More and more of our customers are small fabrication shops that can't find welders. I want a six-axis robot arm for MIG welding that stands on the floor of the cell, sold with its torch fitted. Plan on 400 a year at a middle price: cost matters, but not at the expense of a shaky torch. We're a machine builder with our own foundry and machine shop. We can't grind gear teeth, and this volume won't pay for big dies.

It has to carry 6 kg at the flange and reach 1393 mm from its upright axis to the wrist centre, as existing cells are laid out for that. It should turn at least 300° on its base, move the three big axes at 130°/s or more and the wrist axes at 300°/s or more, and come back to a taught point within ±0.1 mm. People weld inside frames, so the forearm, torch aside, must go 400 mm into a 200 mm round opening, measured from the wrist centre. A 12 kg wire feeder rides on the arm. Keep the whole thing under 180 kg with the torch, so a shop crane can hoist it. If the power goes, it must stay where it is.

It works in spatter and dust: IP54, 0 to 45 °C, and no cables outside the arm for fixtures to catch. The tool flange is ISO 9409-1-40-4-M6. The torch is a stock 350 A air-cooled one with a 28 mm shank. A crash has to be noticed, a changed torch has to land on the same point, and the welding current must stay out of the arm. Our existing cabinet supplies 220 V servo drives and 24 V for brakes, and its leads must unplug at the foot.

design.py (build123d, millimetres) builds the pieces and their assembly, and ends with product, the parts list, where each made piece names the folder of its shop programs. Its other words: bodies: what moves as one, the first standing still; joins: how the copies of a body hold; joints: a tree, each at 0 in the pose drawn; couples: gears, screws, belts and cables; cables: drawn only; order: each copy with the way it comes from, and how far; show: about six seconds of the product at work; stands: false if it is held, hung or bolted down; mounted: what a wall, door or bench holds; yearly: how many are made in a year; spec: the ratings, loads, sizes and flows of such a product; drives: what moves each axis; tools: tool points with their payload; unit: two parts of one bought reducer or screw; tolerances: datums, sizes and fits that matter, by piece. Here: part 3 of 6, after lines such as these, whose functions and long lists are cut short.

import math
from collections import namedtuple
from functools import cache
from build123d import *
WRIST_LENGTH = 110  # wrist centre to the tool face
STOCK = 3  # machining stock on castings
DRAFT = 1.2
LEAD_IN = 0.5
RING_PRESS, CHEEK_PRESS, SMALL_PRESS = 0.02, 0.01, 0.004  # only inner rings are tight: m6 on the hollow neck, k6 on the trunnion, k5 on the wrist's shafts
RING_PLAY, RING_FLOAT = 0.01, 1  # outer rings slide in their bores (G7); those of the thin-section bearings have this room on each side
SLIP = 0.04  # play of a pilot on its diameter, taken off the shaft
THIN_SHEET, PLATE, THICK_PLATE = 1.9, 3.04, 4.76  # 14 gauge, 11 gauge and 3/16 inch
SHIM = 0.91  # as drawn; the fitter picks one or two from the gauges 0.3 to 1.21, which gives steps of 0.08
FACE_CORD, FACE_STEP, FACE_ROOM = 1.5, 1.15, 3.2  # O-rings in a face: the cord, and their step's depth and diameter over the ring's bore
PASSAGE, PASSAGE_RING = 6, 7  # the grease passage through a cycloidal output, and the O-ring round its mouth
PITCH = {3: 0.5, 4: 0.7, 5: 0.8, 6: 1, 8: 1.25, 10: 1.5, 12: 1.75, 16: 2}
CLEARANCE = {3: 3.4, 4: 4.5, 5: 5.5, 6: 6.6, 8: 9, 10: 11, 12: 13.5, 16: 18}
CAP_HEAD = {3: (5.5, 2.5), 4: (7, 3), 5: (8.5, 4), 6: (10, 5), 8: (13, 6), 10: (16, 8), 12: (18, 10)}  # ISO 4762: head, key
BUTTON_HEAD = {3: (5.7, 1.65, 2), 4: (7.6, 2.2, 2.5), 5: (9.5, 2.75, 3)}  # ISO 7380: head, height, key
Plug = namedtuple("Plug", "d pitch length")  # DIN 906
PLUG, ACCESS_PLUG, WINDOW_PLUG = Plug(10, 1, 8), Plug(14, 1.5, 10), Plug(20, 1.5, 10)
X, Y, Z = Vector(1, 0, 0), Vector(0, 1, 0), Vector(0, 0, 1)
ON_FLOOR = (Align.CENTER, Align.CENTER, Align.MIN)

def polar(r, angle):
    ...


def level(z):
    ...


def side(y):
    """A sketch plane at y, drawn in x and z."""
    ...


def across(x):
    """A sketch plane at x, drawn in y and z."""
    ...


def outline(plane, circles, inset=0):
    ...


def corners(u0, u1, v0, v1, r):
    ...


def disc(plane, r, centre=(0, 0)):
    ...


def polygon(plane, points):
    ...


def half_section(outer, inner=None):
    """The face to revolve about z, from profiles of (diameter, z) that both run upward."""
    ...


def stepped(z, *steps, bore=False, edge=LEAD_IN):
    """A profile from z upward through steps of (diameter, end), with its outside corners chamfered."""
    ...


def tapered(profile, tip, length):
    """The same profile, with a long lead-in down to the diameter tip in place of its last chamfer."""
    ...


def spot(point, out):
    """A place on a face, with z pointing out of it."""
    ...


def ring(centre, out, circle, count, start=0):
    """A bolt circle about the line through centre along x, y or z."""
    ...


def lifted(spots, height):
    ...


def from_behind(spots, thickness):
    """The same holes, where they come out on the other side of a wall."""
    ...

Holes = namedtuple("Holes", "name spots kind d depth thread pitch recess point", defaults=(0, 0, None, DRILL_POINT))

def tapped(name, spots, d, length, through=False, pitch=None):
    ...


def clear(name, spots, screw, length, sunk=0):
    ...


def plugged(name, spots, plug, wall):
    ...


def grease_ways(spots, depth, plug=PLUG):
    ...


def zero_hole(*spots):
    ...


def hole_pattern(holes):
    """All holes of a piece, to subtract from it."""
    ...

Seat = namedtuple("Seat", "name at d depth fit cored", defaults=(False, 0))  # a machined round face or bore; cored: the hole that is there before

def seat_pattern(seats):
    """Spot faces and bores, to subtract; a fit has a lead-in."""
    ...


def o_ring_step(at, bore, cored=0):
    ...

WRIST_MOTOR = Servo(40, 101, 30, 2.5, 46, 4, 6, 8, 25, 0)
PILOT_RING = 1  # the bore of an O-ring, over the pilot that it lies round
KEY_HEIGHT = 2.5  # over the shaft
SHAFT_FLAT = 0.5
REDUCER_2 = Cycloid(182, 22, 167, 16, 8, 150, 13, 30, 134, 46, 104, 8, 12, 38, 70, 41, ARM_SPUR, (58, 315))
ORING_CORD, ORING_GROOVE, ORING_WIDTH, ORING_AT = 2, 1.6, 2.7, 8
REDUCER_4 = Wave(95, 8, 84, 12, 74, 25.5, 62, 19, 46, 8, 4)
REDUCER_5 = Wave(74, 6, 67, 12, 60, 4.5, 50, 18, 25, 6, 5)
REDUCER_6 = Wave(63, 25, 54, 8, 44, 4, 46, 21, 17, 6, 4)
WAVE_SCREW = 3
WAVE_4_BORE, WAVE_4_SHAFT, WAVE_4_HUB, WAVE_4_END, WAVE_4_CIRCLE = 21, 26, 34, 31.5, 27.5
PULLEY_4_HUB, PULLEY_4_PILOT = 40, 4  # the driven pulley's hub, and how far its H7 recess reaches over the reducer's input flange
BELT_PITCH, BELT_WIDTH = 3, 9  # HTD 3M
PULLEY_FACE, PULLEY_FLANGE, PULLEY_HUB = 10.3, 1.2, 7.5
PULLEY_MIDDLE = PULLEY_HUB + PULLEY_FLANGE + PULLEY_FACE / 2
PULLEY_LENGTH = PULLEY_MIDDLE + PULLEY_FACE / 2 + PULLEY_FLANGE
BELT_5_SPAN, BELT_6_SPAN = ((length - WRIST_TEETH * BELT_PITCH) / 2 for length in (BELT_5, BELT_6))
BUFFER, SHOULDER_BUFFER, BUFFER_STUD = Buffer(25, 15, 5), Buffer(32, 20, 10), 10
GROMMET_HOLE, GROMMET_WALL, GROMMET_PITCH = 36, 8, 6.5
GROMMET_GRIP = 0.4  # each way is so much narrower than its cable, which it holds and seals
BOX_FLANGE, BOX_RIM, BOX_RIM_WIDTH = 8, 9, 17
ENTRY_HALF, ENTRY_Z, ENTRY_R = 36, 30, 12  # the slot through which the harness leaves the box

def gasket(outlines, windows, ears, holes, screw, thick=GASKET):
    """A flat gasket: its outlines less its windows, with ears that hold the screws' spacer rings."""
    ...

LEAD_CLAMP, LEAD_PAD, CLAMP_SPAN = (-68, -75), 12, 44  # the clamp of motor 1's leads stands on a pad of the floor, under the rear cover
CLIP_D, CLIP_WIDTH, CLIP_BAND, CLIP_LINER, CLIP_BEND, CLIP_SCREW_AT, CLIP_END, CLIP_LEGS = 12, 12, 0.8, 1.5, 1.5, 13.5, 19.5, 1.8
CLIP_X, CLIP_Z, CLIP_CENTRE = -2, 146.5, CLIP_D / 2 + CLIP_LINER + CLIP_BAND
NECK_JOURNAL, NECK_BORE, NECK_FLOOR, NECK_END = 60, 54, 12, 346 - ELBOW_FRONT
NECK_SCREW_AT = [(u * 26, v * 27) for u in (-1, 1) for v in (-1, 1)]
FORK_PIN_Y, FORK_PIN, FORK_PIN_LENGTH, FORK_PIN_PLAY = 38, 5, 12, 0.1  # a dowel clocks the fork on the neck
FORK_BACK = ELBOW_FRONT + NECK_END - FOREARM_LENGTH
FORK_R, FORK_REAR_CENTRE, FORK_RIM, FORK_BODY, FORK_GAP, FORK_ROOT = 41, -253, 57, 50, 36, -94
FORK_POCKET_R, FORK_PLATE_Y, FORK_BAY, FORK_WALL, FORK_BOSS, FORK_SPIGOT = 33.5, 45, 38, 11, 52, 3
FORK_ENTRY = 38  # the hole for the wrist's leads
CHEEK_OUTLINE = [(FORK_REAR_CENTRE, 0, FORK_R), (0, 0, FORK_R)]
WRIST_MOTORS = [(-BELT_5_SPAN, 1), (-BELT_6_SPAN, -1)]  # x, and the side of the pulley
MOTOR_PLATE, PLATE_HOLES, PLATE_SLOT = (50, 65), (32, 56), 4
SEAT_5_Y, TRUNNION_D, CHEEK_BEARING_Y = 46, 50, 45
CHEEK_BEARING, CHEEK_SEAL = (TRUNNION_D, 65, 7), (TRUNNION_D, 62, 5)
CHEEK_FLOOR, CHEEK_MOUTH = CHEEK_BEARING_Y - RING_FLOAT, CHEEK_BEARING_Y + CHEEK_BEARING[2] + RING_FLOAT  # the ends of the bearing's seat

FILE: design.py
FORK_COVER_RIM, FORK_COVER_DEPTH, FORK_COVER_R, FORK_COVER_WALL = 4, 26, 32.5, 3.5
FORK_SCREW_AT = [(x, v * 37) for x in (-197, -49) for v in (-1, 1)] + [(FORK_REAR_CENTRE - 37, 0)]
FORK_COVER_SCREWS = [spot((x, v * FORK_RIM, z), Y * v) for v in (-1, 1) for x, z in FORK_SCREW_AT]
PLATE_SCREWS = [spot((x + a * PLATE_HOLES[0] / 2, v * FORK_PLATE_Y, b * PLATE_HOLES[1] / 2), Y * v) for x, v in WRIST_MOTORS for a in (-1, 1) for b in (-1, 1)]
REDUCER_5_SCREWS = ring((0, SEAT_5_Y, 0), Y, REDUCER_5.circle, REDUCER_5.count, 15)
NECK_SCREWS = [spot((FORK_BACK, y, z), -X) for y, z in NECK_SCREW_AT]
FORK_PLUGS = [spot((FORK_ROOT, y, z), X) for y, z in NECK_SCREW_AT]  # the neck's screws go straight in through these, on the driver
FORK_SEATS = [Seat("flange of reducer 5", spot((0, FORK_RIM, 0), Y), REDUCER_5.flange + 1, FORK_RIM - SEAT_5_Y, cored=52),
              Seat("pilot of reducer 5", spot((0, SEAT_5_Y, 0), Y), REDUCER_5.body, SEAT_5_Y - FORK_GAP + 1, True, 52),
              Seat("room for the trunnion", spot((0, -FORK_RIM, 0), -Y), 70, FORK_RIM - CHEEK_MOUTH, cored=52),
              Seat("seat of the bearing", spot((0, -CHEEK_MOUTH, 0), -Y), CHEEK_BEARING[1] + RING_PLAY, CHEEK_MOUTH - CHEEK_FLOOR, True, 52),
              Seat("seat of the seal", spot((0, -CHEEK_FLOOR, 0), -Y), CHEEK_SEAL[1], CHEEK_SEAL[2] + 0.5, True, 52),
              Seat("way for the trunnion", spot((0, CHEEK_SEAL[2] - CHEEK_FLOOR, 0), -Y), REDUCER_5.body + 0.5, 4, cored=52)]
FORK_HOLES = [clear("neck", NECK_SCREWS, 6, FORK_WALL), tapped("covers", FORK_COVER_SCREWS, 3, 8),
              tapped("motor plates", PLATE_SCREWS, 4, FORK_PLATE_Y - FORK_BAY, True),
              tapped("reducer 5", REDUCER_5_SCREWS, WAVE_SCREW, 6.8), plugged("access", FORK_PLUGS, ACCESS_PLUG, ACCESS_PLUG.length),
              Holes("dowel", [spot((FORK_BACK, FORK_PIN_Y, 0), -X)], "ream", FORK_PIN + FORK_PIN_PLAY, FORK_PIN_LENGTH / 2 + 1),
              zero_hole(spot((0, (FORK_GAP + SEAT_5_Y) / 2, FORK_R + 0.4), Z))]
PLATE_PADS = [(corners(x - MOTOR_PLATE[0] / 2 - 4, x + MOTOR_PLATE[0] / 2 + 4, -33, 33, 5), v) for x, v in WRIST_MOTORS]


@cache
def fork_outer():
    rise = (FORK_RIM + STOCK) * math.tan(math.radians(DRAFT))
    a, b, c, d = corners(-FORK_BODY, FORK_BODY, -FORK_R + 0.5, FORK_R - 0.5, 20)
    with BuildPart() as body:
        for v in (-1, 1):
            extrude(outline(side(0), CHEEK_OUTLINE, -rise), FORK_RIM + STOCK, dir=Y * v, taper=DRAFT)
        collar = [a, (0, -FORK_R + 29.4, 30), b, c, (0, FORK_R - 29.4, 30), d]
        extrude(outline(across(FORK_BACK - FORK_SPIGOT - STOCK), collar), FORK_REAR_CENTRE + 10 - FORK_BACK, dir=X)
        fillet(body.edges(Select.NEW), 4)
    return body.part


@cache
def fork_room():
    """The gap for the wrist, the motor bay and the belt pockets."""
    with BuildPart() as room:
        extrude(outline(level(-FORK_R - 4), corners(FORK_ROOT, FORK_R + 20, -FORK_GAP, FORK_GAP, 4)), 2 * FORK_R + 8)
        with BuildPart() as bay:
            extrude(outline(across(FORK_BACK + FORK_WALL), corners(-FORK_BAY, FORK_BAY, -FORK_R + 5.5, FORK_R - 5.5, 9)),
                    FORK_ROOT - ACCESS_PLUG.length - FORK_BACK - FORK_WALL, dir=X)
            fillet([e for f in bay.faces().filter_by(Axis.X) for e in f.edges()], 2.5)
        for v in (-1, 1):
            pocket = [(FORK_REAR_CENTRE + 3, 0, FORK_POCKET_R), (-20, 0, FORK_POCKET_R)]
            with BuildPart() as belt_room:
                extrude(outline(side(v * (FORK_PLATE_Y + 2)), pocket), FORK_RIM + STOCK - FORK_PLATE_Y - 2, dir=Y * v)
                fillet(belt_room.faces().sort_by(Axis((0, 0, 0), Y * v))[0].edges(), 2)
                extrude(disc(side(v * FORK_PLATE_Y), FORK_R), FORK_BOSS + 2 - FORK_PLATE_Y, dir=Y * v, mode=Mode.SUBTRACT)
        for x0, x1 in ((FORK_REAR_CENTRE - 20, -BELT_6_SPAN + 25), (-BELT_5_SPAN - 36, -BELT_5_SPAN + 25)):
            extrude(outline(side(0), corners(x0, x1, -22.5, 22.5, 4)), FORK_PLATE_Y + 4, both=True)
        extrude(disc(side(0), 26), FORK_RIM + STOCK, both=True)
        extrude(disc(across(FORK_BACK - FORK_SPIGOT - STOCK), FORK_ENTRY / 2), 25, dir=X)
    return room.part


def make_fork():
    with BuildPart() as fork:
        add(fork_outer())
        add(fork_room(), mode=Mode.SUBTRACT)
        split(bisect_by=side(FORK_RIM), keep=Keep.TOP)
        split(bisect_by=side(-FORK_RIM), keep=Keep.BOTTOM)
        spigot = NECK_BORE - SLIP
        face = half_section([(200, 0), (200, 10)],
                            [(spigot, 0), (spigot, FORK_SPIGOT - LEAD_IN), (spigot - 2 * LEAD_IN, FORK_SPIGOT), (0, FORK_SPIGOT), (0, 10)])
        add(spot((FORK_BACK, 0, 0), -X) * Solid.revolve(face, 360, Axis.Z), mode=Mode.SUBTRACT)
        for pad, v in PLATE_PADS:
            extrude(outline(side(v * FORK_PLATE_Y), pad), 4, dir=Y * v, mode=Mode.SUBTRACT)
        add(seat_pattern(FORK_SEATS), mode=Mode.SUBTRACT)
        add(hole_pattern(FORK_HOLES), mode=Mode.SUBTRACT)
    return fork.part


FORK_COVER_HOLES = [clear("screws", [spot((x, z, FORK_COVER_RIM), Z) for x, z in FORK_SCREW_AT], 3, FORK_COVER_RIM)]
FORK_COVER_CROWN = [(FORK_REAR_CENTRE, 0, FORK_COVER_R), (3, 0, FORK_COVER_R)]


@cache
def fork_cover_outer():
    with BuildPart() as body:
        extrude(outline(level(-STOCK), CHEEK_OUTLINE, -0.2), STOCK + FORK_COVER_RIM, dir=Z, taper=3)
        extrude(outline(level(FORK_COVER_RIM), FORK_COVER_CROWN), FORK_COVER_DEPTH - FORK_COVER_RIM, dir=Z, taper=8)
        fillet(body.faces().sort_by(Axis.Z)[-1].edges(), 6)
        fillet(body.faces().filter_by(Axis.Z).sort_by(Axis.Z)[1].inner_wires()[0].edges(), 2)
    return body.part


@cache
def fork_cover_room():
    with BuildPart() as room:
        extrude(outline(level(-STOCK), FORK_COVER_CROWN, FORK_COVER_WALL - 1), STOCK + FORK_COVER_DEPTH - FORK_COVER_WALL, dir=Z, taper=8)
        fillet(room.faces().sort_by(Axis.Z)[-1].edges(), 3)
    return room.part


def make_forearm_cover():
    with BuildPart() as cover:
        add(fork_cover_outer())
        add(fork_cover_room(), mode=Mode.SUBTRACT)
        split(bisect_by=Plane.XY, keep=Keep.TOP)
        add(hole_pattern(FORK_COVER_HOLES), mode=Mode.SUBTRACT)
    return cover.part


def make_forearm_cover_gasket():
    return gasket([outline(Plane.XY, CHEEK_OUTLINE)], [outline(Plane.XY, FORK_COVER_CROWN, 0.5)], [], FORK_SCREW_AT, 3)


def make_wrist_motor_plate():  # its slots let the belt be tightened
    with BuildPart() as plate:
        with BuildSketch():
            RectangleRounded(*MOTOR_PLATE, 3)
            Circle(WRIST_MOTOR.pilot / 2 + 0.1, mode=Mode.SUBTRACT)
            with PolarLocations(WRIST_MOTOR.circle / 2, 4, 45):
                Circle(CLEARANCE[WRIST_MOTOR.screw] / 2, mode=Mode.SUBTRACT)
            with GridLocations(*PLATE_HOLES, 2, 2):
                SlotCenterToCenter(PLATE_SLOT, CLEARANCE[4], mode=Mode.SUBTRACT)
        extrude(amount=PLATE)
    return plate.part


# ================================================================ wrist: origin at the wrist centre, the flange toward -z
WRIST_R, WRIST_HALF, WRIST_FACE, WRIST_NOSE_R, WRIST_SHOULDER, WRIST_LUG = 35, 34.5, -75, 33.5, -58, -50
WRIST_RECESS, WRIST_ROOM, ROOM_MOUTH, WRIST_WALL_Y = SEAT_5_Y - REDUCER_5.ahead, 34.5, 35, 20
BEVEL_MODULE, BEVEL_TEETH, BEVEL_WIDTH, BEVEL_BACK, BEVEL_HUB, BEVEL_SCREW_AT = 1, 24, 5, 24, 19, 19
SHAFT_D, SMALL_BEARING, SHAFT_SEAL = 8, (8, 19, 6), (10, 22, 7)
WAVE_WASHER, WAVE_WASHER_HIGH = (15.3, 18.6, 0.25), 1  # bore, outside and sheet; it is 1.9 high when free, and pushes with 25 N
TRUNNION_END, TRUNNION_BEARING_END, TRUNNION_COLLAR, TRUNNION_CIRCLE, TRUNNION_SINK = 56, 48, 56, 41.5, 6
CARTRIDGE_D, CARTRIDGE_SEAT, CARTRIDGE_END, CARTRIDGE_CIRCLE = 30, 62, 67, 36.5
NOSE_RING, NOSE_GROOVE = 32.5, (25.2, 27.2)  # the O-ring on the trunnion's nose, and the ends of its groove
OUTPUT_5_RING, OUTPUT_5_GROOVE = 40, 2.4  # the O-ring round the screws of reducer 5's output, and the width of its groove
OUTPUT_5_FACE, NOSE_FACE = spot((0, WRIST_RECESS, 0), Y), spot((0, 0, WRIST_FACE), -Z)
# The bevel gears' room and that of reducer 6 each have a grease inlet and, opposite it, an outlet
PORT = Plug(5, PITCH[5], 6)
GEAR_PORTS, NOSE_PORTS = ([spot((u * r, 0, z), X * u) for u in (-1, 1)] for r, z in ((WRIST_R, 0), (WRIST_NOSE_R, -CARTRIDGE_END - 1.5)))
TRUNNION_SCREWS = ring((0, -WRIST_RECESS, 0), -Y, TRUNNION_CIRCLE, 6, 0)
OUTPUT_5_SCREWS = ring((0, WRIST_RECESS, 0), Y, REDUCER_5.out_circle, REDUCER_5.out_count)
CARTRIDGE_SCREWS = ring((0, 0, -CARTRIDGE_SEAT), -Z, CARTRIDGE_CIRCLE, 3)
REDUCER_6_SCREWS = ring((0, 0, WRIST_FACE), -Z, REDUCER_6.circle, REDUCER_6.count, 180 / REDUCER_6.count)

WRIST_SEATS = [Seat("pilot of reducer 5", spot((0, WRIST_HALF, 0), Y), REDUCER_5.output, WRIST_HALF - WRIST_RECESS, True),
               Seat("pilot of the trunnion", spot((0, -WRIST_HALF, 0), -Y), TRUNNION_D, WRIST_HALF - WRIST_RECESS, True, WRIST_ROOM - 2 * STOCK),
               Seat("room for the bevel gears", spot((0, -WRIST_RECESS, 0), -Y), WRIST_ROOM, WRIST_RECESS + WRIST_WALL_Y),
               Seat("seat of the trunnion's O-ring", spot((0, -WRIST_RECESS, 0), -Y), ROOM_MOUTH, WRIST_RECESS - BEVEL_BACK + 1, True, WRIST_ROOM),
               o_ring_step(NOSE_FACE, REDUCER_6.body + PILOT_RING, CARTRIDGE_D - 2 * STOCK),
               Seat("pilot of reducer 6", NOSE_FACE * Pos(0, 0, -FACE_STEP), REDUCER_6.body, -WRIST_FACE - CARTRIDGE_SEAT - FACE_STEP, True, CARTRIDGE_D - 2 * STOCK),
               Seat("bore for the cartridge", spot((0, 0, -CARTRIDGE_SEAT), -Z), CARTRIDGE_D, CARTRIDGE_SEAT - 8, True, CARTRIDGE_D - 2 * STOCK)]
WRIST_HOLES = [clear("reducer 5", OUTPUT_5_SCREWS, REDUCER_5.out_screw, WRIST_RECESS - WRIST_WALL_Y), tapped("trunnion", TRUNNION_SCREWS, 3, 10),
               tapped("cartridge", CARTRIDGE_SCREWS, 3, 9), tapped("reducer 6", REDUCER_6_SCREWS, WAVE_SCREW, 10),
               grease_ways(GEAR_PORTS, WRIST_R - WRIST_ROOM / 2 + 1, PORT), grease_ways(NOSE_PORTS, WRIST_NOSE_R - REDUCER_6.body / 2 + 1, PORT),
               zero_hole(spot((WRIST_R, 20, 0), X), spot((0, WRIST_NOSE_R, -66), Y))]  # of axes 5 and 6


@cache
def wrist_outer():
    profile = [(WRIST_LUG + 4, WRIST_SHOULDER + 4, 4), (WRIST_R - 5, WRIST_SHOULDER + 5, 5), (0, 0, WRIST_R), (-WRIST_R - 10, -22, -10),
               (WRIST_LUG + 4, -38, 4)]
    with BuildPart() as body:
        for v in (-1, 1):
            extrude(outline(side(0), profile, -0.4), WRIST_HALF + STOCK, dir=Y * v, taper=DRAFT)
        with Locations((0, 0, WRIST_FACE - STOCK)):
            Cylinder(WRIST_NOSE_R, WRIST_SHOULDER - WRIST_FACE + STOCK + 2, align=ON_FLOOR)
    return body.part


@cache
def wrist_room():
    with BuildPart() as room:
        extrude(disc(side(WRIST_WALL_Y - STOCK), WRIST_ROOM / 2 - STOCK), WRIST_WALL_Y + WRIST_HALF, dir=-Y)
        fillet(room.edges().sort_by(Axis.Y)[-1], 4)
        extrude(disc(level(0), CARTRIDGE_D / 2 - STOCK), -WRIST_FACE + STOCK, dir=-Z)
    return room.part


def make_wrist_body():
    with BuildPart() as wrist:
        add(wrist_outer())
        add(wrist_room(), mode=Mode.SUBTRACT)
        split(bisect_by=side(WRIST_HALF), keep=Keep.TOP)
        split(bisect_by=side(-WRIST_HALF), keep=Keep.BOTTOM)
        split(bisect_by=level(WRIST_FACE), keep=Keep.TOP)
        add(seat_pattern(WRIST_SEATS), mode=Mode.SUBTRACT)
        with BuildSketch(Plane(OUTPUT_5_FACE)):
            Circle((OUTPUT_5_RING + FACE_CORD + OUTPUT_5_GROOVE) / 2)
            Circle((OUTPUT_5_RING + FACE_CORD - OUTPUT_5_GROOVE) / 2, mode=Mode.SUBTRACT)
        extrude(amount=-FACE_STEP, mode=Mode.SUBTRACT)
        add(hole_pattern(WRIST_HOLES), mode=Mode.SUBTRACT)
    return wrist.part


# The turned pieces of the wrist lie along z, measured outward from the wrist centre. On each shaft the bearing behind the gear locates it against a shoulder;
# a spacer parts the inner rings, and a wave washer pushes the other outer ring outward. A shim under the housing sets the gear's mounting distance.
def bearing_bores(end):
    seat, width = SMALL_BEARING[1] + RING_PLAY, SMALL_BEARING[2]
    return (seat, BEVEL_BACK + width), (15, end - width - WAVE_WASHER_HIGH), (seat, end)


TRUNNION_FOOT, TRUNNION_TRACK, TRUNNION_NOSE = WRIST_RECESS + SHIM, TRUNNION_D - SLIP / 2, ROOM_MOUTH - 0.1
SHAFT_SEAL_AT = TRUNNION_BEARING_END + 0.5
TRUNNION_OUTER = [(TRUNNION_NOSE - 1, BEVEL_BACK), (TRUNNION_NOSE, BEVEL_BACK + LEAD_IN), (TRUNNION_NOSE, TRUNNION_FOOT),
                  (TRUNNION_D - 1.5, TRUNNION_FOOT), (TRUNNION_TRACK, TRUNNION_FOOT + 2),  # the lead-in for the cheek's seal
                  *stepped(TRUNNION_FOOT, (TRUNNION_TRACK, CHEEK_BEARING_Y), (TRUNNION_D + CHEEK_PRESS, CHEEK_BEARING_Y + CHEEK_BEARING[2]),
                           (TRUNNION_COLLAR, TRUNNION_END))[2:]]
TRUNNION_INNER = stepped(BEVEL_BACK, *bearing_bores(TRUNNION_BEARING_END)[:2], (SMALL_BEARING[1] + RING_PLAY, SHAFT_SEAL_AT), (SHAFT_SEAL[1], TRUNNION_END),
                         bore=True, edge=0.3)
TRUNNION_HOLES = [clear("wrist body", ring((0, 0, TRUNNION_END), Z, TRUNNION_CIRCLE, 6), 3, TRUNNION_END - TRUNNION_FOOT, TRUNNION_SINK)]
CARTRIDGE_FLANGE = REDUCER_6.body - 1
CARTRIDGE_OUTER = stepped(BEVEL_BACK, (CARTRIDGE_D - SLIP, CARTRIDGE_SEAT + SHIM), (CARTRIDGE_FLANGE, CARTRIDGE_END))
CARTRIDGE_INNER = stepped(BEVEL_BACK, *bearing_bores(CARTRIDGE_END), bore=True, edge=0.3)
CARTRIDGE_HOLES = [clear("wrist body", ring((0, 0, CARTRIDGE_END), Z, CARTRIDGE_CIRCLE, 3), 3, CARTRIDGE_END - CARTRIDGE_SEAT - SHIM)]


def make_trunnion():
    with BuildPart() as trunnion:
        revolve(half_section(TRUNNION_OUTER, TRUNNION_INNER), Axis.Z)
        revolve(half_section(*([(d, z) for z in NOSE_GROOVE] for d in (ROOM_MOUTH, NOSE_RING))), Axis.Z, mode=Mode.SUBTRACT)
        add(hole_pattern(TRUNNION_HOLES), mode=Mode.SUBTRACT)
    return trunnion.part


def make_bearing_cartridge():
    with BuildPart() as cartridge:
        revolve(half_section(CARTRIDGE_OUTER, CARTRIDGE_INNER), Axis.Z)
        add(hole_pattern(CARTRIDGE_HOLES), mode=Mode.SUBTRACT)
    return cartridge.part


def shim(bore, outside, circle, count):
    with BuildPart() as leaf:
        with BuildSketch():
            Circle(outside / 2)
            Circle(bore / 2, mode=Mode.SUBTRACT)
            with PolarLocations(circle / 2, count):
                Circle(CLEARANCE[3] / 2, mode=Mode.SUBTRACT)
        extrude(amount=SHIM)
    return leaf.part


def make_trunnion_shim():
    return shim(ROOM_MOUTH + 0.4, TRUNNION_D - 1, TRUNNION_CIRCLE, len(TRUNNION_SCREWS))


def make_cartridge_shim():
    return shim(CARTRIDGE_D + 0.5, CARTRIDGE_FLANGE, CARTRIDGE_CIRCLE, len(CARTRIDGE_SCREWS))


MOTOR_PULLEY_Y = FORK_PLATE_Y + 5
WRIST_BELT_Y = MOTOR_PULLEY_Y + PULLEY_MIDDLE
DRIVEN_PULLEY_END = WRIST_BELT_Y + PULLEY_MIDDLE
SHAFT_NOSE, SHAFT_COLLAR = 10, 11
BEARING_SEAT, HUB_SEAT = SHAFT_D + SMALL_PRESS, SHAFT_D - 0.01  # k5 in the bearings, g6 in the gears and pulleys
WAVE_6_AT, WAVE_6_GRIP = -WRIST_FACE + 1, 7  # an end screw and its washer clamp the wave generator of reducer 6 against the shaft's collar
SHAFT_6_END = WAVE_6_AT + WAVE_6_GRIP - 0.5
Shaft = namedtuple("Shaft", "profile flats holes", defaults=((),))
COLLAR_END = DRIVEN_PULLEY_END - PULLEY_LENGTH  # the bevel shaft's collar is the track of its seal
BEVEL_SHAFT = Shaft([*tapered(stepped(SHAFT_NOSE, (HUB_SEAT, BEVEL_BACK - 1), (BEARING_SEAT, TRUNNION_BEARING_END), (SHAFT_SEAL[0], COLLAR_END), edge=0.3), 8.8, 2),
                     (HUB_SEAT, COLLAR_END), *stepped(COLLAR_END, (HUB_SEAT, DRIVEN_PULLEY_END), edge=0.3)[2:]],
                    [(SHAFT_NOSE, BEVEL_BACK - 1), (DRIVEN_PULLEY_END - PULLEY_HUB, DRIVEN_PULLEY_END)])
AXIS_6_SHAFT = Shaft(stepped(SHAFT_NOSE, (HUB_SEAT, BEVEL_BACK - 1), (BEARING_SEAT, CARTRIDGE_END), (SHAFT_COLLAR, WAVE_6_AT), (HUB_SEAT, SHAFT_6_END),
                             edge=0.3),
                     [(SHAFT_NOSE, BEVEL_BACK - 1), (WAVE_6_AT, SHAFT_6_END)], [tapped("end screw", [spot((0, 0, SHAFT_6_END), Z)], 4, 10)])


def flatted_shaft(sizes):
    with BuildPart() as shaft:
        revolve(half_section(sizes.profile), Axis.Z)
        for start, end in sizes.flats:
            with Locations((SHAFT_D / 2 - SHAFT_FLAT, 0, start)):
                Box(2, SHAFT_D, end - start, align=(Align.MIN, Align.CENTER, Align.MIN), mode=Mode.SUBTRACT)
        for hole in hole_pattern(sizes.holes):
            add(hole, mode=Mode.SUBTRACT)
    return shaft.part


def make_bevel_shaft():
    return flatted_shaft(BEVEL_SHAFT)


def make_axis_6_shaft():
    return flatted_shaft(AXIS_6_SHAFT)


def spacer_profiles(end):
    start, end = BEVEL_BACK + SMALL_BEARING[2], end - SMALL_BEARING[2]
    return stepped(start, (SHAFT_COLLAR, end), edge=0.2), stepped(start, (SHAFT_D + 0.1, end), bore=True, edge=0.2)


def make_bearing_spacer(end):
    with BuildPart() as spacer:
        revolve(half_section(*spacer_profiles(end)), Axis.Z)
    return spacer.part


# the tool flange: ISO 9409-1-40-4-M6
FLANGE_D, FLANGE_THICK, FLANGE_HUB, FLANGE_CIRCLE, FLANGE_RECESS, FLANGE_RECESS_DEPTH, FLANGE_PIN, FLANGE_PIN_DEPTH = 50, 9, 33, 40, 25, 10, 6, 6.5
FLANGE_START = -WRIST_FACE + REDUCER_6.ahead - 2
FLANGE_OUTER = stepped(FLANGE_START, (FLANGE_HUB - SLIP, WRIST_LENGTH - FLANGE_THICK), (FLANGE_D, WRIST_LENGTH))
FLANGE_INNER = stepped(FLANGE_START, (8, WRIST_LENGTH - FLANGE_RECESS_DEPTH), (FLANGE_RECESS, WRIST_LENGTH), bore=True)
TOOL_SCREWS = ring((0, 0, WRIST_LENGTH), Z, FLANGE_CIRCLE, 4, 45)
OUTPUT_6_SCREWS = ring((0, 0, WRIST_LENGTH - FLANGE_RECESS_DEPTH), Z, REDUCER_6.out_circle, REDUCER_6.out_count)
FLANGE_HOLES = [tapped("tool", TOOL_SCREWS, 6, FLANGE_THICK, True),
                Holes("pin", [spot((FLANGE_CIRCLE / 2, 0, WRIST_LENGTH), Z)], "ream", FLANGE_PIN, FLANGE_PIN_DEPTH),
                clear("reducer 6", OUTPUT_6_SCREWS, REDUCER_6.out_screw, WRIST_LENGTH - FLANGE_RECESS_DEPTH - FLANGE_START),
                zero_hole(spot((0, -FLANGE_D / 2, WRIST_LENGTH - FLANGE_THICK / 2), -Y))]


def make_tool_flange():
    with BuildPart() as flange:
        revolve(half_section(FLANGE_OUTER, FLANGE_INNER), Axis.Z)
        add(hole_pattern(FLANGE_HOLES), mode=Mode.SUBTRACT)
    return flange.part


# ================================================================ torch mount, in the frame of the wrist
MOUNT_D, INSULATOR_THICK, BRACKET_THICK = 60, 1.5, 7  # wider than the flange, to carry the collars of the bushes
BUSH_D, BUSH_COLLAR, BUSH_THICK = 8, 12, 1  # with the disc and a ceramic dowel, these bushes keep the welding current out of the wrist
MOUNT_TOP = -WRIST_LENGTH - INSULATOR_THICK
PIVOT, PIVOT_LOCK, MOUNT_LUG, LINK_THICK = (57, -121), (44, -129), (6, 17), 12
MOUNT_HEIGHT = 26
SENSOR_X, SENSOR_TOP, SENSOR_BOOT, SENSOR_BOTTOM, SENSOR_R = 106, -92, -118, -160, 27
TORCH_X, TORCH_SHANK, CLAMP_TOP, CLAMP_HEIGHT, CLAMP_WIDTH, CLAMP_GAP, CAP_THICK = 152, 28, -127, 28, 50, 1, 24
SENSOR_FLAT, SENSOR_HEAD = 128, (26, 12, 5)
# A spigot, pins and a dowel locate each piece of the mount on the one before, so that a changed torch keeps its tool point
SPIGOT_LENGTH, SPIGOT_SEAT, SPRING_PIN, LINK_PIN_LENGTH, SENSOR_PIN_LENGTH, TORCH_PIN, TORCH_PIN_LENGTH = 10, 3, 3, 20, 10, 4, 20
LINK_PINS = [spot((x, LINK_THICK / 2, z), Y) for x, z in ((50.5, -125), (64, -116.5))]
SENSOR_PINS = [spot((SENSOR_X + u, 0, SENSOR_TOP), -Z) for u in (-9, 9)]
MOUNT_SCREWS = [spot((s.position.X, s.position.Y, MOUNT_TOP - BRACKET_THICK), -Z) for s in TOOL_SCREWS]
PIVOT_SCREWS = [spot((x, -LINK_THICK / 2, z), -Y) for x, z in (PIVOT, PIVOT_LOCK)]
MOUNT_HOLES = [Holes("bushes", MOUNT_SCREWS, "drill", BUSH_D + 0.2, BRACKET_THICK),
               Holes("pin", [spot((FLANGE_CIRCLE / 2, 0, MOUNT_TOP), Z)], "ream", FLANGE_PIN, 4.5),
               tapped("link", lifted(PIVOT_SCREWS, -LINK_THICK), 6, MOUNT_LUG[1] - MOUNT_LUG[0], True),
               Holes("spring pins", lifted(LINK_PINS, MOUNT_LUG[1] - MOUNT_LUG[0]), "drill", SPRING_PIN, MOUNT_LUG[1] - MOUNT_LUG[0])]
MOUNT_SEATS = [Seat("seat of the spigot", Pos(0, 0, MOUNT_TOP), FLANGE_RECESS, SPIGOT_SEAT, True)]
SPIGOT_OUTER = stepped(0, (FLANGE_RECESS - SLIP, SPIGOT_LENGTH))


def make_insulating_spigot():
    with BuildPart() as spigot:
        revolve(half_section(SPIGOT_OUTER), Axis.Z)
    return spigot.part


def make_insulating_disc():
    with BuildPart() as washer:
        with BuildSketch():
            Circle(MOUNT_D / 2)
            Circle(FLANGE_RECESS / 2 + 0.2, mode=Mode.SUBTRACT)
            with PolarLocations(FLANGE_CIRCLE / 2, 4, 45):
                Circle(CLEARANCE[6] / 2, mode=Mode.SUBTRACT)
            with Locations((FLANGE_CIRCLE / 2, 0)):
                Circle(CLEARANCE[6] / 2, mode=Mode.SUBTRACT)
        extrude(amount=INSULATOR_THICK)
    return washer.part


MOUNT_OUTLINE = [(0, 0, MOUNT_D / 2), (37, 0, -6), (66, MOUNT_LUG[0] + 2, 2), (66, MOUNT_LUG[1] - 2, 2), (31, MOUNT_LUG[1] + 6, -6)]
MOUNT_LUG_OUTLINE = corners(36, 68, *MOUNT_LUG, 2)


def make_torch_bracket():
    with BuildPart() as bracket:
        extrude(outline(level(MOUNT_TOP), MOUNT_OUTLINE), BRACKET_THICK, dir=-Z)
        extrude(outline(level(MOUNT_TOP), MOUNT_LUG_OUTLINE), MOUNT_HEIGHT, dir=-Z)
        add(seat_pattern(MOUNT_SEATS), mode=Mode.SUBTRACT)
        add(hole_pattern(MOUNT_HOLES), mode=Mode.SUBTRACT)
    return bracket.part


LINK_OUTLINE = [(*PIVOT_LOCK, 8), (*PIVOT, 10), (89, SENSOR_TOP - 8, -8), (138, SENSOR_TOP + 3, 3), (138, SENSOR_TOP + 8, 3), (84, SENSOR_TOP - 1, 12)]
SENSOR_SCREW = spot((SENSOR_X, 0, SENSOR_TOP + 11), Z)
LINK_HOLES = [clear("bracket", PIVOT_SCREWS, 6, LINK_THICK), clear("sensor", [SENSOR_SCREW], 6, 11),
              Holes("spring pins", from_behind(LINK_PINS, LINK_THICK), "drill", SPRING_PIN, LINK_THICK),
              Holes("sensor's pins", SENSOR_PINS, "blind", SPRING_PIN, SENSOR_PIN_LENGTH / 2 + 1)]


def make_torch_link():
    with BuildPart() as link:
        extrude(outline(side(0), LINK_OUTLINE), LINK_THICK / 2, both=True)
        add(hole_pattern(LINK_HOLES), mode=Mode.SUBTRACT)
    return link.part


CLAMP_Z = CLAMP_TOP - CLAMP_HEIGHT / 2
CLAMP_FACE, CAP_FACE = TORCH_X - CLAMP_GAP / 2, TORCH_X + CLAMP_GAP / 2
CLAMP_GRIP, CLAMP_WEB = 4.5, TORCH_X - TORCH_SHANK / 2 - SENSOR_FLAT
CLAMP_FIXINGS = [spot((SENSOR_FLAT + CLAMP_GRIP, y, CLAMP_Z), X) for y in (-9, 9)]
TORCH_PIN_DEPTH = (TORCH_PIN_LENGTH - CLAMP_WEB) / 2  # in the sensor and in the torch
CAP_SPAN, CAP_SINK = 38, 8
CAP_SCREWS = [spot((TORCH_X + CAP_THICK, v * CAP_SPAN / 2, CLAMP_Z), X) for v in (-1, 1)]
CLAMP_SINK = CLAMP_FACE - SENSOR_FLAT - CLAMP_GRIP
CLAMP_HOLES = [clear("sensor", lifted(CLAMP_FIXINGS, CLAMP_SINK), 5, CLAMP_SINK + CLAMP_GRIP, CLAMP_SINK),
               tapped("cap", lifted(CAP_SCREWS, CLAMP_FACE - TORCH_X - CAP_THICK), 5, 12),
               Holes("dowel", [spot((SENSOR_FLAT + CLAMP_WEB, 0, CLAMP_Z), X)], "ream", TORCH_PIN, CLAMP_WEB + 1.5)]
CAP_HOLES = [clear("screws", CAP_SCREWS, 5, CAP_THICK - CLAMP_GAP / 2, CAP_SINK)]


def clamp_half(x0, x1, holes):
    with BuildPart() as half:
        extrude(outline(level(CLAMP_TOP), corners(x0, x1, -CLAMP_WIDTH / 2, CLAMP_WIDTH / 2, 1.5)), CLAMP_HEIGHT, dir=-Z)
        extrude(disc(level(CLAMP_TOP), TORCH_SHANK / 2, (TORCH_X, 0)), CLAMP_HEIGHT, dir=-Z, mode=Mode.SUBTRACT)
        add(hole_pattern(holes), mode=Mode.SUBTRACT)
    return half.part


def make_torch_clamp():
    return clamp_half(SENSOR_FLAT, CLAMP_FACE, CLAMP_HOLES)


def make_clamp_cap():
    return clamp_half(CAP_FACE, TORCH_X + CAP_THICK, CAP_HOLES)


# ================================================================ bought parts: motors and reducers have their outside and their turning parts only
def plain_holes(spots, d, depth):
    return [s * Solid.make_cylinder(d / 2, depth + 0.01, level(-depth)) for s in spots]


def turned(outer, inner=None):
    with BuildPart() as part:
        revolve(half_section(outer, inner), Axis.Z)
    return part.part


def hexagon_socket(plane, key, depth):
    return Solid.extrude(polygon(plane, [polar(key / math.sqrt(3), 60 * k) for k in range(6)]), plane.z_dir * -depth)


@cache
def make_screw(size):
    """ISO4762, ISO7380, ISO4026 or DIN906, by its name."""
    standard, thread = size.split()
    d, length = (int(v) for v in thread[1:].split("x"))
    tip = 0.12 * d
    shank = [(d - 2 * tip, -length), (d, tip - length), (d, 0)]
    with BuildPart() as screw:
        if standard == "ISO4762":
            (head, key), top = CAP_HEAD[d], d
            revolve(half_section([*shank, (head, 0), (head, 0.9 * d), (head - 0.2 * d, d)]), Axis.Z)
        elif standard == "ISO7380":
            head, top, key = BUTTON_HEAD[d]
            revolve(half_section([*shank, (head, 0), (head, 0.15 * top), (0.8 * head, 0.65 * top), (0.45 * head, top)]), Axis.Z)
        else:
            top, key = 0, d / 2
            revolve(half_section(shank), Axis.Z)
        add(hexagon_socket(level(top), key, 0.55 * (top or min(d, length))), mode=Mode.SUBTRACT)
    return screw.part


def socket_size(motor):
    return (10, 8) if motor is WRIST_MOTOR else (12, 12.4)


def sockets_of(motor):
    """Where the power and the encoder plug sit on a servo, with z along their leads."""
    return [spot((1.5 - (motor.frame + socket_size(motor)[0]) / 2, 8, -motor.length * f), Y) for f in (0.4, 0.78)]


def motor_screw_ring(motor, z):
    return ring((0, 0, z), Z, motor.circle, 4, 45)


def make_servo_case(motor):
    """Flange, stator, brake and encoder cap. The mounting face is z = 0 and the shaft points up."""
    half, threaded = motor.frame / 2, motor.frame <= 60
    with BuildPart() as case:
        with BuildSketch():
            Rectangle(motor.frame, motor.frame)
            Circle(motor.circle / 2 + motor.screw + 1, mode=Mode.INTERSECT)
        extrude(amount=-motor.flange)
        for start, end, less in ((motor.flange, 0.56 * motor.length, 0), (0.56 * motor.length, 0.57 * motor.length, 1),
                                 (0.57 * motor.length, 0.7 * motor.length, 0),
                                 (0.7 * motor.length, motor.length, 1)):
            with BuildSketch(level(-start)):
                Rectangle(motor.frame - 2 * less, motor.frame - 2 * less)
                Rectangle(*[motor.circle - CAP_HEAD[motor.screw][0] - 2 - 2 * less] * 2, rotation=45, mode=Mode.INTERSECT)
            extrude(amount=start - end)
        revolve(half_section(stepped(0, (motor.pilot - SLIP, motor.pilot_height), edge=0.3)), Axis.Z)
        with Locations(sockets_of(motor)):
            Box(*socket_size(motor), 16, align=(Align.CENTER, Align.CENTER, Align.MAX))
        add(plain_holes(motor_screw_ring(motor, 0), motor.screw if threaded else CLEARANCE[motor.screw], motor.flange), mode=Mode.SUBTRACT)
        revolve(half_section([(p[0] + 0.4, p[1] + w) for p, w in zip(rotor_profile(motor)[:6], (-0.3, -0.3, -0.3, 0.3, 0.3, 0))]), Axis.Z, mode=Mode.SUBTRACT)
    return case.part


def rotor_profile(motor):
    low, high, rotor = -0.55 * motor.length, -motor.flange - 6, 0.55 * motor.frame
    return [(motor.shaft, -0.9 * motor.length), (motor.shaft, low), (rotor, low), (rotor, high), (motor.shaft, high), (motor.shaft, motor.reach - 0.5),
            (motor.shaft - 1, motor.reach)]


def make_servo_rotor(motor):
    with BuildPart() as rotor:
        revolve(half_section(rotor_profile(motor)), Axis.Z)
        if motor.key:
            with Locations((motor.shaft / 2 - 1, 0, motor.reach - 25)):
                Box(KEY_HEIGHT + 1, motor.key, 22, align=(Align.MIN, Align.CENTER, Align.MIN))
        else:
            with Locations((motor.shaft / 2 - SHAFT_FLAT, 0, 4)):
                Box(2, motor.shaft, motor.reach, align=(Align.MIN, Align.CENTER, Align.MIN), mode=Mode.SUBTRACT)
    return rotor.part


OUTPUT_THREAD = 2.25  # depth of the tapped holes in a cycloidal output, in diameters


def case_screw_ring(unit):
    return ring((0, 0, unit.thick), Z, unit.circle, unit.count, 180 / unit.count)


def output_ring(unit):
    return ring((0, 0, unit.ahead), Z, unit.out_circle, unit.out_count, 180 / unit.out_count if unit is REDUCER_2 else 0)


def make_cycloid_case(unit):
    """The flange seats on z = 0, the pilot with its O-ring groove lies below, the output looks up."""
    body, groove = unit.body - SLIP, unit.body - 2 * ORING_GROOVE
    low, high = -ORING_AT - ORING_WIDTH / 2, -ORING_AT + ORING_WIDTH / 2
    outer = [(body - 2, -unit.pilot), (body, 1 - unit.pilot), (body, low), (groove, low), (groove, high), (body, high), (body, 0), (unit.flange - 1, 0),
             (unit.flange, 0.5),
             (unit.flange, unit.thick - 0.5), (unit.flange - 1, unit.thick), (unit.body, unit.thick), (unit.body, unit.ahead - 7),
             (unit.body - 2, unit.ahead - 6)]
    bore, race = unit.output + 0.4, unit.output + 6.4  # the main bearing, drawn as a collar in a groove
    inner = [(bore, -unit.pilot), (bore, 2.8), (race, 2.8), (race, 15.2), (bore, 15.2), (bore, unit.ahead - 6)]
    with BuildPart() as case:
        revolve(half_section(outer, inner), Axis.Z)
        add(plain_holes(case_screw_ring(unit), CLEARANCE[unit.screw], unit.thick), mode=Mode.SUBTRACT)
    return case.part


def make_cycloid_output(unit):
    with BuildPart() as carrier:
        inner = [(unit.hub + 0.4, 1 - unit.behind), (unit.hub + 0.4, 5.8), (unit.hub + 8.4, 5.8), (unit.hub + 8.4, 14.2), (unit.bore, 14.2),
                 (unit.bore, unit.ahead)]
        revolve(half_section(stepped(1 - unit.behind, (unit.output - SLIP, 3), (unit.output + 6, 15), (unit.output - SLIP, unit.ahead)), inner), Axis.Z)
        add(plain_holes(output_ring(unit), unit.out_screw, OUTPUT_THREAD * unit.out_screw), mode=Mode.SUBTRACT)
        add(plain_holes([Pos(*polar(*unit.passage), unit.ahead)], PASSAGE, unit.ahead + unit.behind), mode=Mode.SUBTRACT)
    return carrier.part


INPUT_THREAD = 13


def input_ring(unit):
    return ring((0, 0, -unit.stand), -Z, unit.spur.circle, 6)


def make_cycloid_input(unit):
    """The hollow input, flanged for the centre gear."""
    face = -unit.stand
    with BuildPart() as gear:
        revolve(half_section(stepped(face - 5, (unit.spur.pilot - SLIP, face), (unit.hub, 6), (unit.hub + 8, 14)), [(unit.bore, face - 5), (unit.bore, 14)]),
                Axis.Z)
        add(plain_holes(input_ring(unit), 5, INPUT_THREAD), mode=Mode.SUBTRACT)
    return gear.part


def make_reducer_4_housing():
    unit = REDUCER_4
    with BuildPart() as case:
        inner = [(WAVE_4_SHAFT + 0.9, -unit.behind), (WAVE_4_SHAFT + 0.9, 2), (unit.output + 0.9, 2), (unit.output + 0.9, unit.ahead - 1)]
        revolve(half_section(stepped(-unit.behind, (unit.body - SLIP, 0), (unit.flange, unit.thick), (unit.body, unit.ahead - 1)), inner), Axis.Z)
        add(plain_holes(case_screw_ring(unit), 3.5, unit.thick), mode=Mode.SUBTRACT)
    return case.part


def make_reducer_4_output():
    unit = REDUCER_4
    with BuildPart() as output:
        revolve(half_section(stepped(2.3, (unit.output, unit.ahead)), [(WAVE_4_SHAFT + 0.9, 2.3), (WAVE_4_SHAFT + 0.9, unit.ahead)]), Axis.Z)
        add(plain_holes(output_ring(unit), unit.out_screw, 2.5 * unit.out_screw), mode=Mode.SUBTRACT)
    return output.part


INPUT_4_SCREWS = ring((0, 0, -WAVE_4_END), -Z, WAVE_4_CIRCLE, 6)


def make_reducer_4_input():
    with BuildPart() as shaft:
        outer = stepped(-WAVE_4_END, (WAVE_4_HUB - 0.01, -REDUCER_4.behind - 0.4), (WAVE_4_SHAFT, REDUCER_4.ahead + 1), edge=0.3)
        revolve(half_section(outer, [(WAVE_4_BORE, -WAVE_4_END), (WAVE_4_BORE, REDUCER_4.ahead + 1)]), Axis.Z)
        add(plain_holes(INPUT_4_SCREWS, 3, 5), mode=Mode.SUBTRACT)
    return shaft.part


def make_reducer_5_housing():
    """The flange seats on z = 0 and lies below it; the output looks up."""
    unit, back = REDUCER_5, -REDUCER_5.thick - REDUCER_5.behind
    with BuildPart() as case:
        outer = stepped(back, (54, -unit.thick), (unit.flange, 0), (unit.body - SLIP, SEAT_5_Y - FORK_GAP))
        revolve(half_section(outer, [(SHAFT_D + 0.4, back), (SHAFT_D + 0.4, -5), (unit.output + 0.4, -5), (unit.output + 0.4, SEAT_5_Y - FORK_GAP)]), Axis.Z)
        add(plain_holes(lifted(case_screw_ring(unit), -unit.thick), 3.4, unit.thick), mode=Mode.SUBTRACT)
    return case.part


def make_reducer_5_output():
    unit = REDUCER_5
    with BuildPart() as output:
        revolve(half_section(stepped(-4.7, (unit.output - SLIP, unit.ahead)), [(40.4, -4.7), (40.4, 5), (0, 5), (0, unit.ahead)]), Axis.Z)
        add(plain_holes(output_ring(unit), unit.out_screw, 2 * unit.out_screw), mode=Mode.SUBTRACT)
    return output.part


def make_reducer_5_input():
    end = SEAT_5_Y - DRIVEN_PULLEY_END
    with BuildPart() as shaft:
        revolve(half_section(stepped(end, (SHAFT_D, -4.7), (40, 4.7), edge=0.3)), Axis.Z)
        with Locations((SHAFT_D / 2 - SHAFT_FLAT, 0, end)):
            Box(2, SHAFT_D, PULLEY_HUB, align=(Align.MIN, Align.CENTER, Align.MIN), mode=Mode.SUBTRACT)
    return shaft.part


REDUCER_6_SINK = 3.5
OUTPUT_6_THREADS = lifted(output_ring(REDUCER_6), FLANGE_START + WRIST_FACE - REDUCER_6.ahead)


def make_reducer_6_housing():
    unit = REDUCER_6
    with BuildPart() as case:
        revolve(half_section(stepped(-unit.behind, (unit.body - SLIP, 0), (unit.flange, unit.thick)),
                             [(37, -unit.behind), (37, 0.5), (unit.output + 0.4, 0.5), (unit.output + 0.4, unit.thick)]), Axis.Z)
        add(hole_pattern([Holes("", case_screw_ring(unit), "drill", 3.4, unit.thick, recess=(6, REDUCER_6_SINK))]), mode=Mode.SUBTRACT)
    return case.part


def make_reducer_6_output():
    unit, face = REDUCER_6, FLANGE_START + WRIST_FACE
    with BuildPart() as output:
        revolve(half_section(stepped(0.8, (unit.output, unit.ahead)),
                             [(36.4, 0.8), (36.4, 11), (12, 11), (12, 13.4), (0, 13.4), (0, face), (FLANGE_HUB, face), (FLANGE_HUB, unit.ahead)]), Axis.Z)
        add(plain_holes(OUTPUT_6_THREADS, unit.out_screw, 7.5), mode=Mode.SUBTRACT)
    return output.part


def make_reducer_6_wave_generator():
    low, high = WAVE_6_AT + WRIST_FACE, 10.5
    with BuildPart() as generator:
        revolve(half_section(stepped(low, (36, high), edge=0.3), [(0, low), (0, low + WAVE_6_GRIP), (12.5, low + WAVE_6_GRIP), (12.5, high)]), Axis.Z)
        with BuildSketch(level(low)):
            Circle(SHAFT_D / 2 + 0.01)
            split(bisect_by=across(SHAFT_D / 2 - SHAFT_FLAT + 0.01), keep=Keep.BOTTOM)
        extrude(amount=high - low, mode=Mode.SUBTRACT)
    return generator.part


def pulley_screw(bore, z=PULLEY_HUB / 2):
    """The top of an M4x4 set screw whose tip bears on the shaft's flat."""
    return spot((bore / 2 - SHAFT_FLAT + 4, 0, z), X)


def make_pulley(teeth, bore, hub, hub_length=PULLEY_HUB, flanged=True):
    """The hub's end lies on z = 0. A long hub is piloted on a flange and screwed to it; a short one has a set screw.
    Driven pulleys have no flanges: the belt slides on."""
    tip = teeth * BELT_PITCH / math.tau - 0.38
    with BuildPart() as pulley:
        top = hub_length + 2 * PULLEY_FLANGE + PULLEY_FACE
        rim, core = 2 * tip + 4, 2 * tip - 3.4
        outer = [(hub, 0), (hub, hub_length), (rim, hub_length), (rim, hub_length + PULLEY_FLANGE), (core, hub_length + PULLEY_FLANGE),
                 (core, top - PULLEY_FLANGE), (rim, top - PULLEY_FLANGE), (rim, top)]
        outer = outer if flanged else [*outer[:2], (core, hub_length), (core, top)]
        bare = 0 if flanged else PULLEY_FLANGE
        revolve(half_section(outer, [(bore, 0), (bore, top)]), Axis.Z)
        with BuildSketch(level(hub_length + PULLEY_FLANGE - bare)):
            Circle(tip)
            Circle(core / 2 - 1, mode=Mode.SUBTRACT)
            with PolarLocations(tip - 0.23, teeth):
                Circle(1.05, mode=Mode.SUBTRACT)
        extrude(amount=PULLEY_FACE + 2 * bare)
        if hub_length == PULLEY_HUB:
            add(plain_holes([spot((hub / 2, 0, PULLEY_HUB / 2), X)], 4, hub / 2), mode=Mode.SUBTRACT)
        else:
            add(plain_holes(ring((0, 0, top), Z, WAVE_4_CIRCLE, 6), 3.4, top), mode=Mode.SUBTRACT)
            recess = [*stepped(-PULLEY_4_PILOT, (WAVE_4_HUB, 0), bore=True)[:2], (WAVE_4_HUB, 0)]
            revolve(half_section([(hub, -PULLEY_4_PILOT), (hub, 0)], recess), Axis.Z)
    return pulley.part


def make_belt(teeth, span):
    """Round two equal pulleys, at the origin and at x = span; a tooth lies in the groove at the far end of the first."""
    r = teeth * BELT_PITCH / math.tau

    def along(s, h):
        s, quarter = s % (2 * span + math.tau * r), math.pi * r / 2
        if s > span + 2 * quarter:
            x, y = along(s - span - 2 * quarter, h)
            return span - x, -y
        if quarter < s < quarter + span:
            return s - quarter, r + h
        x, y = polar(r + h, 180 - math.degrees((s if s <= quarter else s - span) / r))
        return x + (span if s > quarter else 0), y

    tooth = [(-1.05, -0.38), (-0.8, -1), (-0.35, -1.5), (0.35, -1.5), (0.8, -1), (1.05, -0.38)]
    inside = [along(k * BELT_PITCH + u, h) for k in range(round(2 * span / BELT_PITCH + teeth)) for u, h in tooth]
    with BuildPart() as belt:
        back = outline(Plane.XY, [(0, 0, r + 0.8), (span, 0, r + 0.8)]).outer_wire()
        extrude(Pos(0, 0, -BELT_WIDTH / 2) * Face(back, [Wire.make_polygon(inside)]), BELT_WIDTH, dir=Z)
    return belt.part


def make_bevel_gear():
    """A mitre gear; the apex of its pitch cone is the origin."""
    r = BEVEL_MODULE * BEVEL_TEETH / 2
    inner = 1 - BEVEL_WIDTH / (r * math.sqrt(2))
    flank = [(-1.3, 1.0), (-0.6, 0.9), (0, 0.7), (0.5, 0.52), (1, 0.3)]  # height over the pitch cone and half thickness, in modules
    outer = [Vector(r + h * BEVEL_MODULE / math.sqrt(2), v * w * BEVEL_MODULE, r - h * BEVEL_MODULE / math.sqrt(2))
             for v, run in ((-1, flank), (1, flank[::-1])) for h, w in run]
    tooth = Solid.make_loft([Wire.make_polygon(outer), Wire.make_polygon([p * inner for p in outer])], ruled=True)
    root = (2 * r - 1.25 * math.sqrt(2) * BEVEL_MODULE, r + 1.25 * BEVEL_MODULE / math.sqrt(2))
    toe = (root[0] * inner, root[1] * inner)
    with BuildPart() as gear:
        profile = [(toe[0] - 2, toe[1] + 1), (toe[0] + 0.2, toe[1] - 0.1), (root[0] - 0.05, root[1] - 0.05), (BEVEL_HUB, root[1] + 1.6),
                   (BEVEL_HUB, BEVEL_BACK - 1), (SHAFT_COLLAR, BEVEL_BACK - 1), (SHAFT_COLLAR, BEVEL_BACK)]
        revolve(half_section(profile, [(SHAFT_D, toe[1] + 1), (SHAFT_D, BEVEL_BACK)]), Axis.Z)
        with PolarLocations(0, BEVEL_TEETH):
            add(tooth)
        add(plain_holes([spot((BEVEL_HUB / 2, 0, BEVEL_SCREW_AT), X)], 4, BEVEL_HUB / 2), mode=Mode.SUBTRACT)
    return gear.part


def make_bearing_ring(size, outside):
    bore, diameter, width = size
    pitch, ball = (bore + diameter) / 2, (diameter - bore) / 4
    with BuildPart() as part:
        low, high = (pitch + 0.6 * ball, diameter) if outside else (bore, pitch - 0.6 * ball)
        revolve(half_section(stepped(0, (high, width), edge=0.3), stepped(0, (low, width), bore=True, edge=0.3)), Axis.Z)
        with Locations((0, 0, width / 2)):
            Torus(pitch / 2, 0.52 * ball, mode=Mode.SUBTRACT)
    return part.part


def make_small_bearing_ring(outside):  # 698; the outer ring is drawn with its balls and seals as one
    bore, diameter, width = SMALL_BEARING
    pitch, ball = (bore + diameter) / 2, (diameter - bore) / 3.5
    low, high = (11.9, diameter) if outside else (bore, 11.5)
    with BuildPart() as part:
        revolve(half_section(stepped(0, (high, width), edge=0.3 if outside else 0.01), [(low, 0), (low, width)]), Axis.Z)
        with Locations((0, 0, width / 2)):
            Torus(pitch / 2, (0.5 if outside else 0.52) * ball, mode=Mode.ADD if outside else Mode.SUBTRACT)
    return part.part

def make_bearing_balls(size):
    bore, diameter, width = size
    pitch, ball = (bore + diameter) / 2, (diameter - bore) / 4
    with BuildPart() as balls:
        with Locations((0, 0, width / 2 + 0.2 * ball)):
            Cylinder(pitch / 2 + 0.17 * ball, 0.8 * ball)
            Cylinder(pitch / 2 - 0.17 * ball, 0.8 * ball, mode=Mode.SUBTRACT)
        with Locations((0, 0, width / 2)), PolarLocations(pitch / 2, round(1.8 * pitch / ball)):
            Sphere(ball / 2)
    return balls.part


def make_lip_seal(size, dust_lip=True):
    """The air side lies on z = 0."""
    shaft, diameter, width = size
    r, h = shaft / 2, (diameter - shaft) / 2
    case = [(0.93, 0), (1, 0.1), (1, 0.9), (0.93, 1), (0.76, 1), (0.72, 0.95), (0.72, 0.28)]
    lip = [(0.3, 0.28), (0.25, 0.42), (0.4, 0.56), (0.4, 0.8), (0.3, 0.95), (0.23, 0.95), (0, 0.72), (0.205, 0.28)]
    lip += [(0, 0.12), (0.03, 0.06), (0.22, 0.14), (0.22, 0)] if dust_lip else [(0.22, 0)]
    with BuildPart() as seal:
        revolve(polygon(Plane.XZ, [(r + a * h, b * width) for a, b in case] + [(r + a * width, b * width) for a, b in lip]), Axis.Z)
    return seal.part


def make_o_ring(unit):
    with BuildPart() as o_ring:
        Torus(unit.body / 2 - ORING_GROOVE + ORING_CORD / 2, ORING_CORD / 2)
    return o_ring.part


def make_face_ring(bore):
    with BuildPart() as o_ring:
        Torus((bore + FACE_CORD) / 2, FACE_CORD / 2)
    return o_ring.part


def make_washer(bore, outside, thick):
    return turned([(outside, 0), (outside, thick)], [(bore, 0), (bore, thick)])


def make_wave_washer():
    """Three waves, at its working height."""
    bore, outside, sheet = WAVE_WASHER
    wave = (WAVE_WASHER_HIGH - sheet) / 2
    rims = [Edge.make_spline([(*polar(d / 2, a), wave + polar(wave, 3 * a)[0]) for a in range(0, 360, 10)], periodic=True) for d in (bore, outside)]
    with BuildPart() as washer:
        extrude(Face.make_surface_from_curves(*rims), sheet, dir=Z)
    return washer.part


NIPPLE_THREAD = 5.5


def make_grease_nipple():  # DIN 71412 A, M10x1
    with BuildPart() as nipple:
        with BuildSketch():
            RegularPolygon(5.5, 6, major_radius=False, rotation=30)
        extrude(amount=3)
        revolve(half_section([(PLUG.d - 1.2, -NIPPLE_THREAD), (PLUG.d, 0.6 - NIPPLE_THREAD), (PLUG.d, 0), (6, 3), (4.9, 4.4), (4.9, 5.8), (6.5, 6.8),
                              (6.5, 7.9), (3.2, 10.5)]), Axis.Z)
        extrude(disc(level(-NIPPLE_THREAD), 1.25), NIPPLE_THREAD + 3, mode=Mode.SUBTRACT)
    return nipple.part


def make_insulating_bush():
    low = 0.5 - BRACKET_THICK
    return turned([(BUSH_D, low), (BUSH_D, 0), (BUSH_COLLAR, 0), (BUSH_COLLAR, BUSH_THICK)], [(6.2, low), (6.2, BUSH_THICK)])


LUG_PALM, LUG_THICK, LUG_END, LUG_TUBE, LUG_BARREL = 8.5, 1.7, 15.75, 4.8, 7  # ring terminal 4 mm2, M5


def make_earth_lug():
    with BuildPart() as lug:
        extrude(outline(Plane.XY, [(0, 0, LUG_PALM / 2), (LUG_END - LUG_BARREL + 1, 0, LUG_TUBE / 2 - 0.5)]), LUG_THICK, dir=Z)
        extrude(disc(across(LUG_END), LUG_TUBE / 2, (0, LUG_TUBE / 2 + 0.05)), -LUG_BARREL)
        Hole(5.3 / 2)
    return lug.part


EYE_STUD = 17


def make_eye_bolt():  # DIN 580 M10
    with BuildPart() as bolt:
        revolve(half_section([(8.2, -EYE_STUD), (10, 0.9 - EYE_STUD), (10, 0), (25, 0), (25, 3.6), (6, 8)]), Axis.Z)
        with Locations(Location((0, 0, 22.6), (90, 0, 0))):
            Torus(17.5, 5)
    return bolt.part


def make_buffer_stud(buffer):
    return turned([(4.6, -BUFFER_STUD), (6, 0.7 - BUFFER_STUD), (6, 0), (buffer.d - 0.6, 0), (buffer.d - 0.6, 2)])


def make_buffer_pad(buffer):
    with BuildPart() as pad:
        with Locations((0, 0, 2)):
            Cylinder(buffer.d / 2, buffer.height - 2, align=ON_FLOOR)
        fillet(pad.edges().sort_by(Axis.Z)[-1], buffer.round)
    return pad.part


TRUNK_POWER, TRUNK_SIGNAL, MOTOR_LEAD, ENCODER_LEAD, WRIST_LEAD, EARTH_LEAD = 11, 9, 8, 6, 5, 4  # cable diameters
GROMMET_WAYS = [((u * GROMMET_PITCH, v * GROMMET_PITCH), d)
                for u, v, d in ((-1, -1, TRUNK_POWER), (-1, 1, TRUNK_SIGNAL), (1, -1, MOTOR_LEAD), (1, 1, ENCODER_LEAD))]
WRIST_BUNDLE = CLIP_D  # the four wrist leads side by side


def make_grommet(hole, wall, ways):
    """The wall's outside is z = 0."""
    with BuildPart() as grommet:
        revolve(half_section([(hole, -wall - 3), (hole + 3, -wall), (hole, -wall), (hole, 0), (hole + 6, 0), (hole + 3, 3)]), Axis.Z)
        for at, d in ways:
            with Locations(at):
                Cylinder((d - GROMMET_GRIP) / 2, 40, mode=Mode.SUBTRACT)
    return grommet.part


ENTRY_WAYS = [(18, TRUNK_POWER), (-23, TRUNK_SIGNAL), (3, MOTOR_LEAD), (-10, ENCODER_LEAD), (34, MOTOR_LEAD), (-35, ENCODER_LEAD)]


def make_harness_grommet():
    """The wall's outside is z = 0."""
    slot = [(v * ENTRY_HALF, 0, ENTRY_R) for v in (-1, 1)]
    with BuildPart() as grommet:
        extrude(outline(Plane.XY, slot), BOX_FLANGE, dir=-Z)
        extrude(outline(Plane.XY, slot, -3), 3, dir=Z)
        extrude(outline(level(-BOX_FLANGE), slot, -1.5), 3, dir=-Z, taper=25)
        for y, d in ENTRY_WAYS:
            with Locations((y, 0)):
                Cylinder((d - GROMMET_GRIP) / 2, 40, mode=Mode.SUBTRACT)
    return grommet.part


CLAMP_WAYS = [(-6.5, TRUNK_POWER), (6.5, TRUNK_SIGNAL)]
LEAD_WAYS = [(-6.5, MOTOR_LEAD), (6.5, ENCODER_LEAD)]
CLAMP_BLOCK, CLAMP_CABLE_AT = 18, 9


def make_cable_clamp(ways):  # its two halves are drawn shut, as one
    with BuildPart() as clamp:
        extrude(outline(Plane.XY, [(-CLAMP_SPAN / 2, 0, 7), (CLAMP_SPAN / 2, 0, 7)]), CLAMP_BLOCK, dir=Z)
        for x, d in ways:
            extrude(disc(side(0), d / 2, (x, CLAMP_CABLE_AT)), 10, both=True, mode=Mode.SUBTRACT)
        add(plain_holes([spot((u * CLAMP_SPAN / 2, 0, CLAMP_BLOCK), Z) for u in (-1, 1)], CLEARANCE[5], CLAMP_BLOCK), mode=Mode.SUBTRACT)
    return clamp.part


def make_clip_band():
    """The lower leg lies on z = 0, and the leads run along y."""
    r, bend, upper = CLIP_CENTRE - CLIP_BAND / 2, CLIP_BEND + CLIP_BAND / 2, CLIP_LEGS - CLIP_BAND / 2
    fall = math.degrees(math.asin((CLIP_CENTRE - upper - bend) / (r + bend)))
    knee = polar(r + bend, fall)[0]
    with BuildPart() as band:
        with BuildLine(Plane.XZ) as path:
            Line((CLIP_END, CLIP_BAND / 2), (0, CLIP_BAND / 2))
            CenterArc((0, CLIP_CENTRE), r, -90, -270 - fall)
            CenterArc((knee, upper + bend), bend, 180 - fall, 90 + fall)
            Line((knee, upper), (CLIP_END, upper))
        with BuildSketch(Plane((CLIP_END, 0, CLIP_BAND / 2), x_dir=Y, z_dir=-X)):
            Rectangle(CLIP_WIDTH, CLIP_BAND)
        sweep(path=path.line)
        with Locations((CLIP_SCREW_AT, 0)):
            Hole(5.3 / 2)
        fillet(band.edges().filter_by(Axis.Z).group_by(Axis.X)[-1], 0.4 * CLIP_WIDTH)
    return band.part
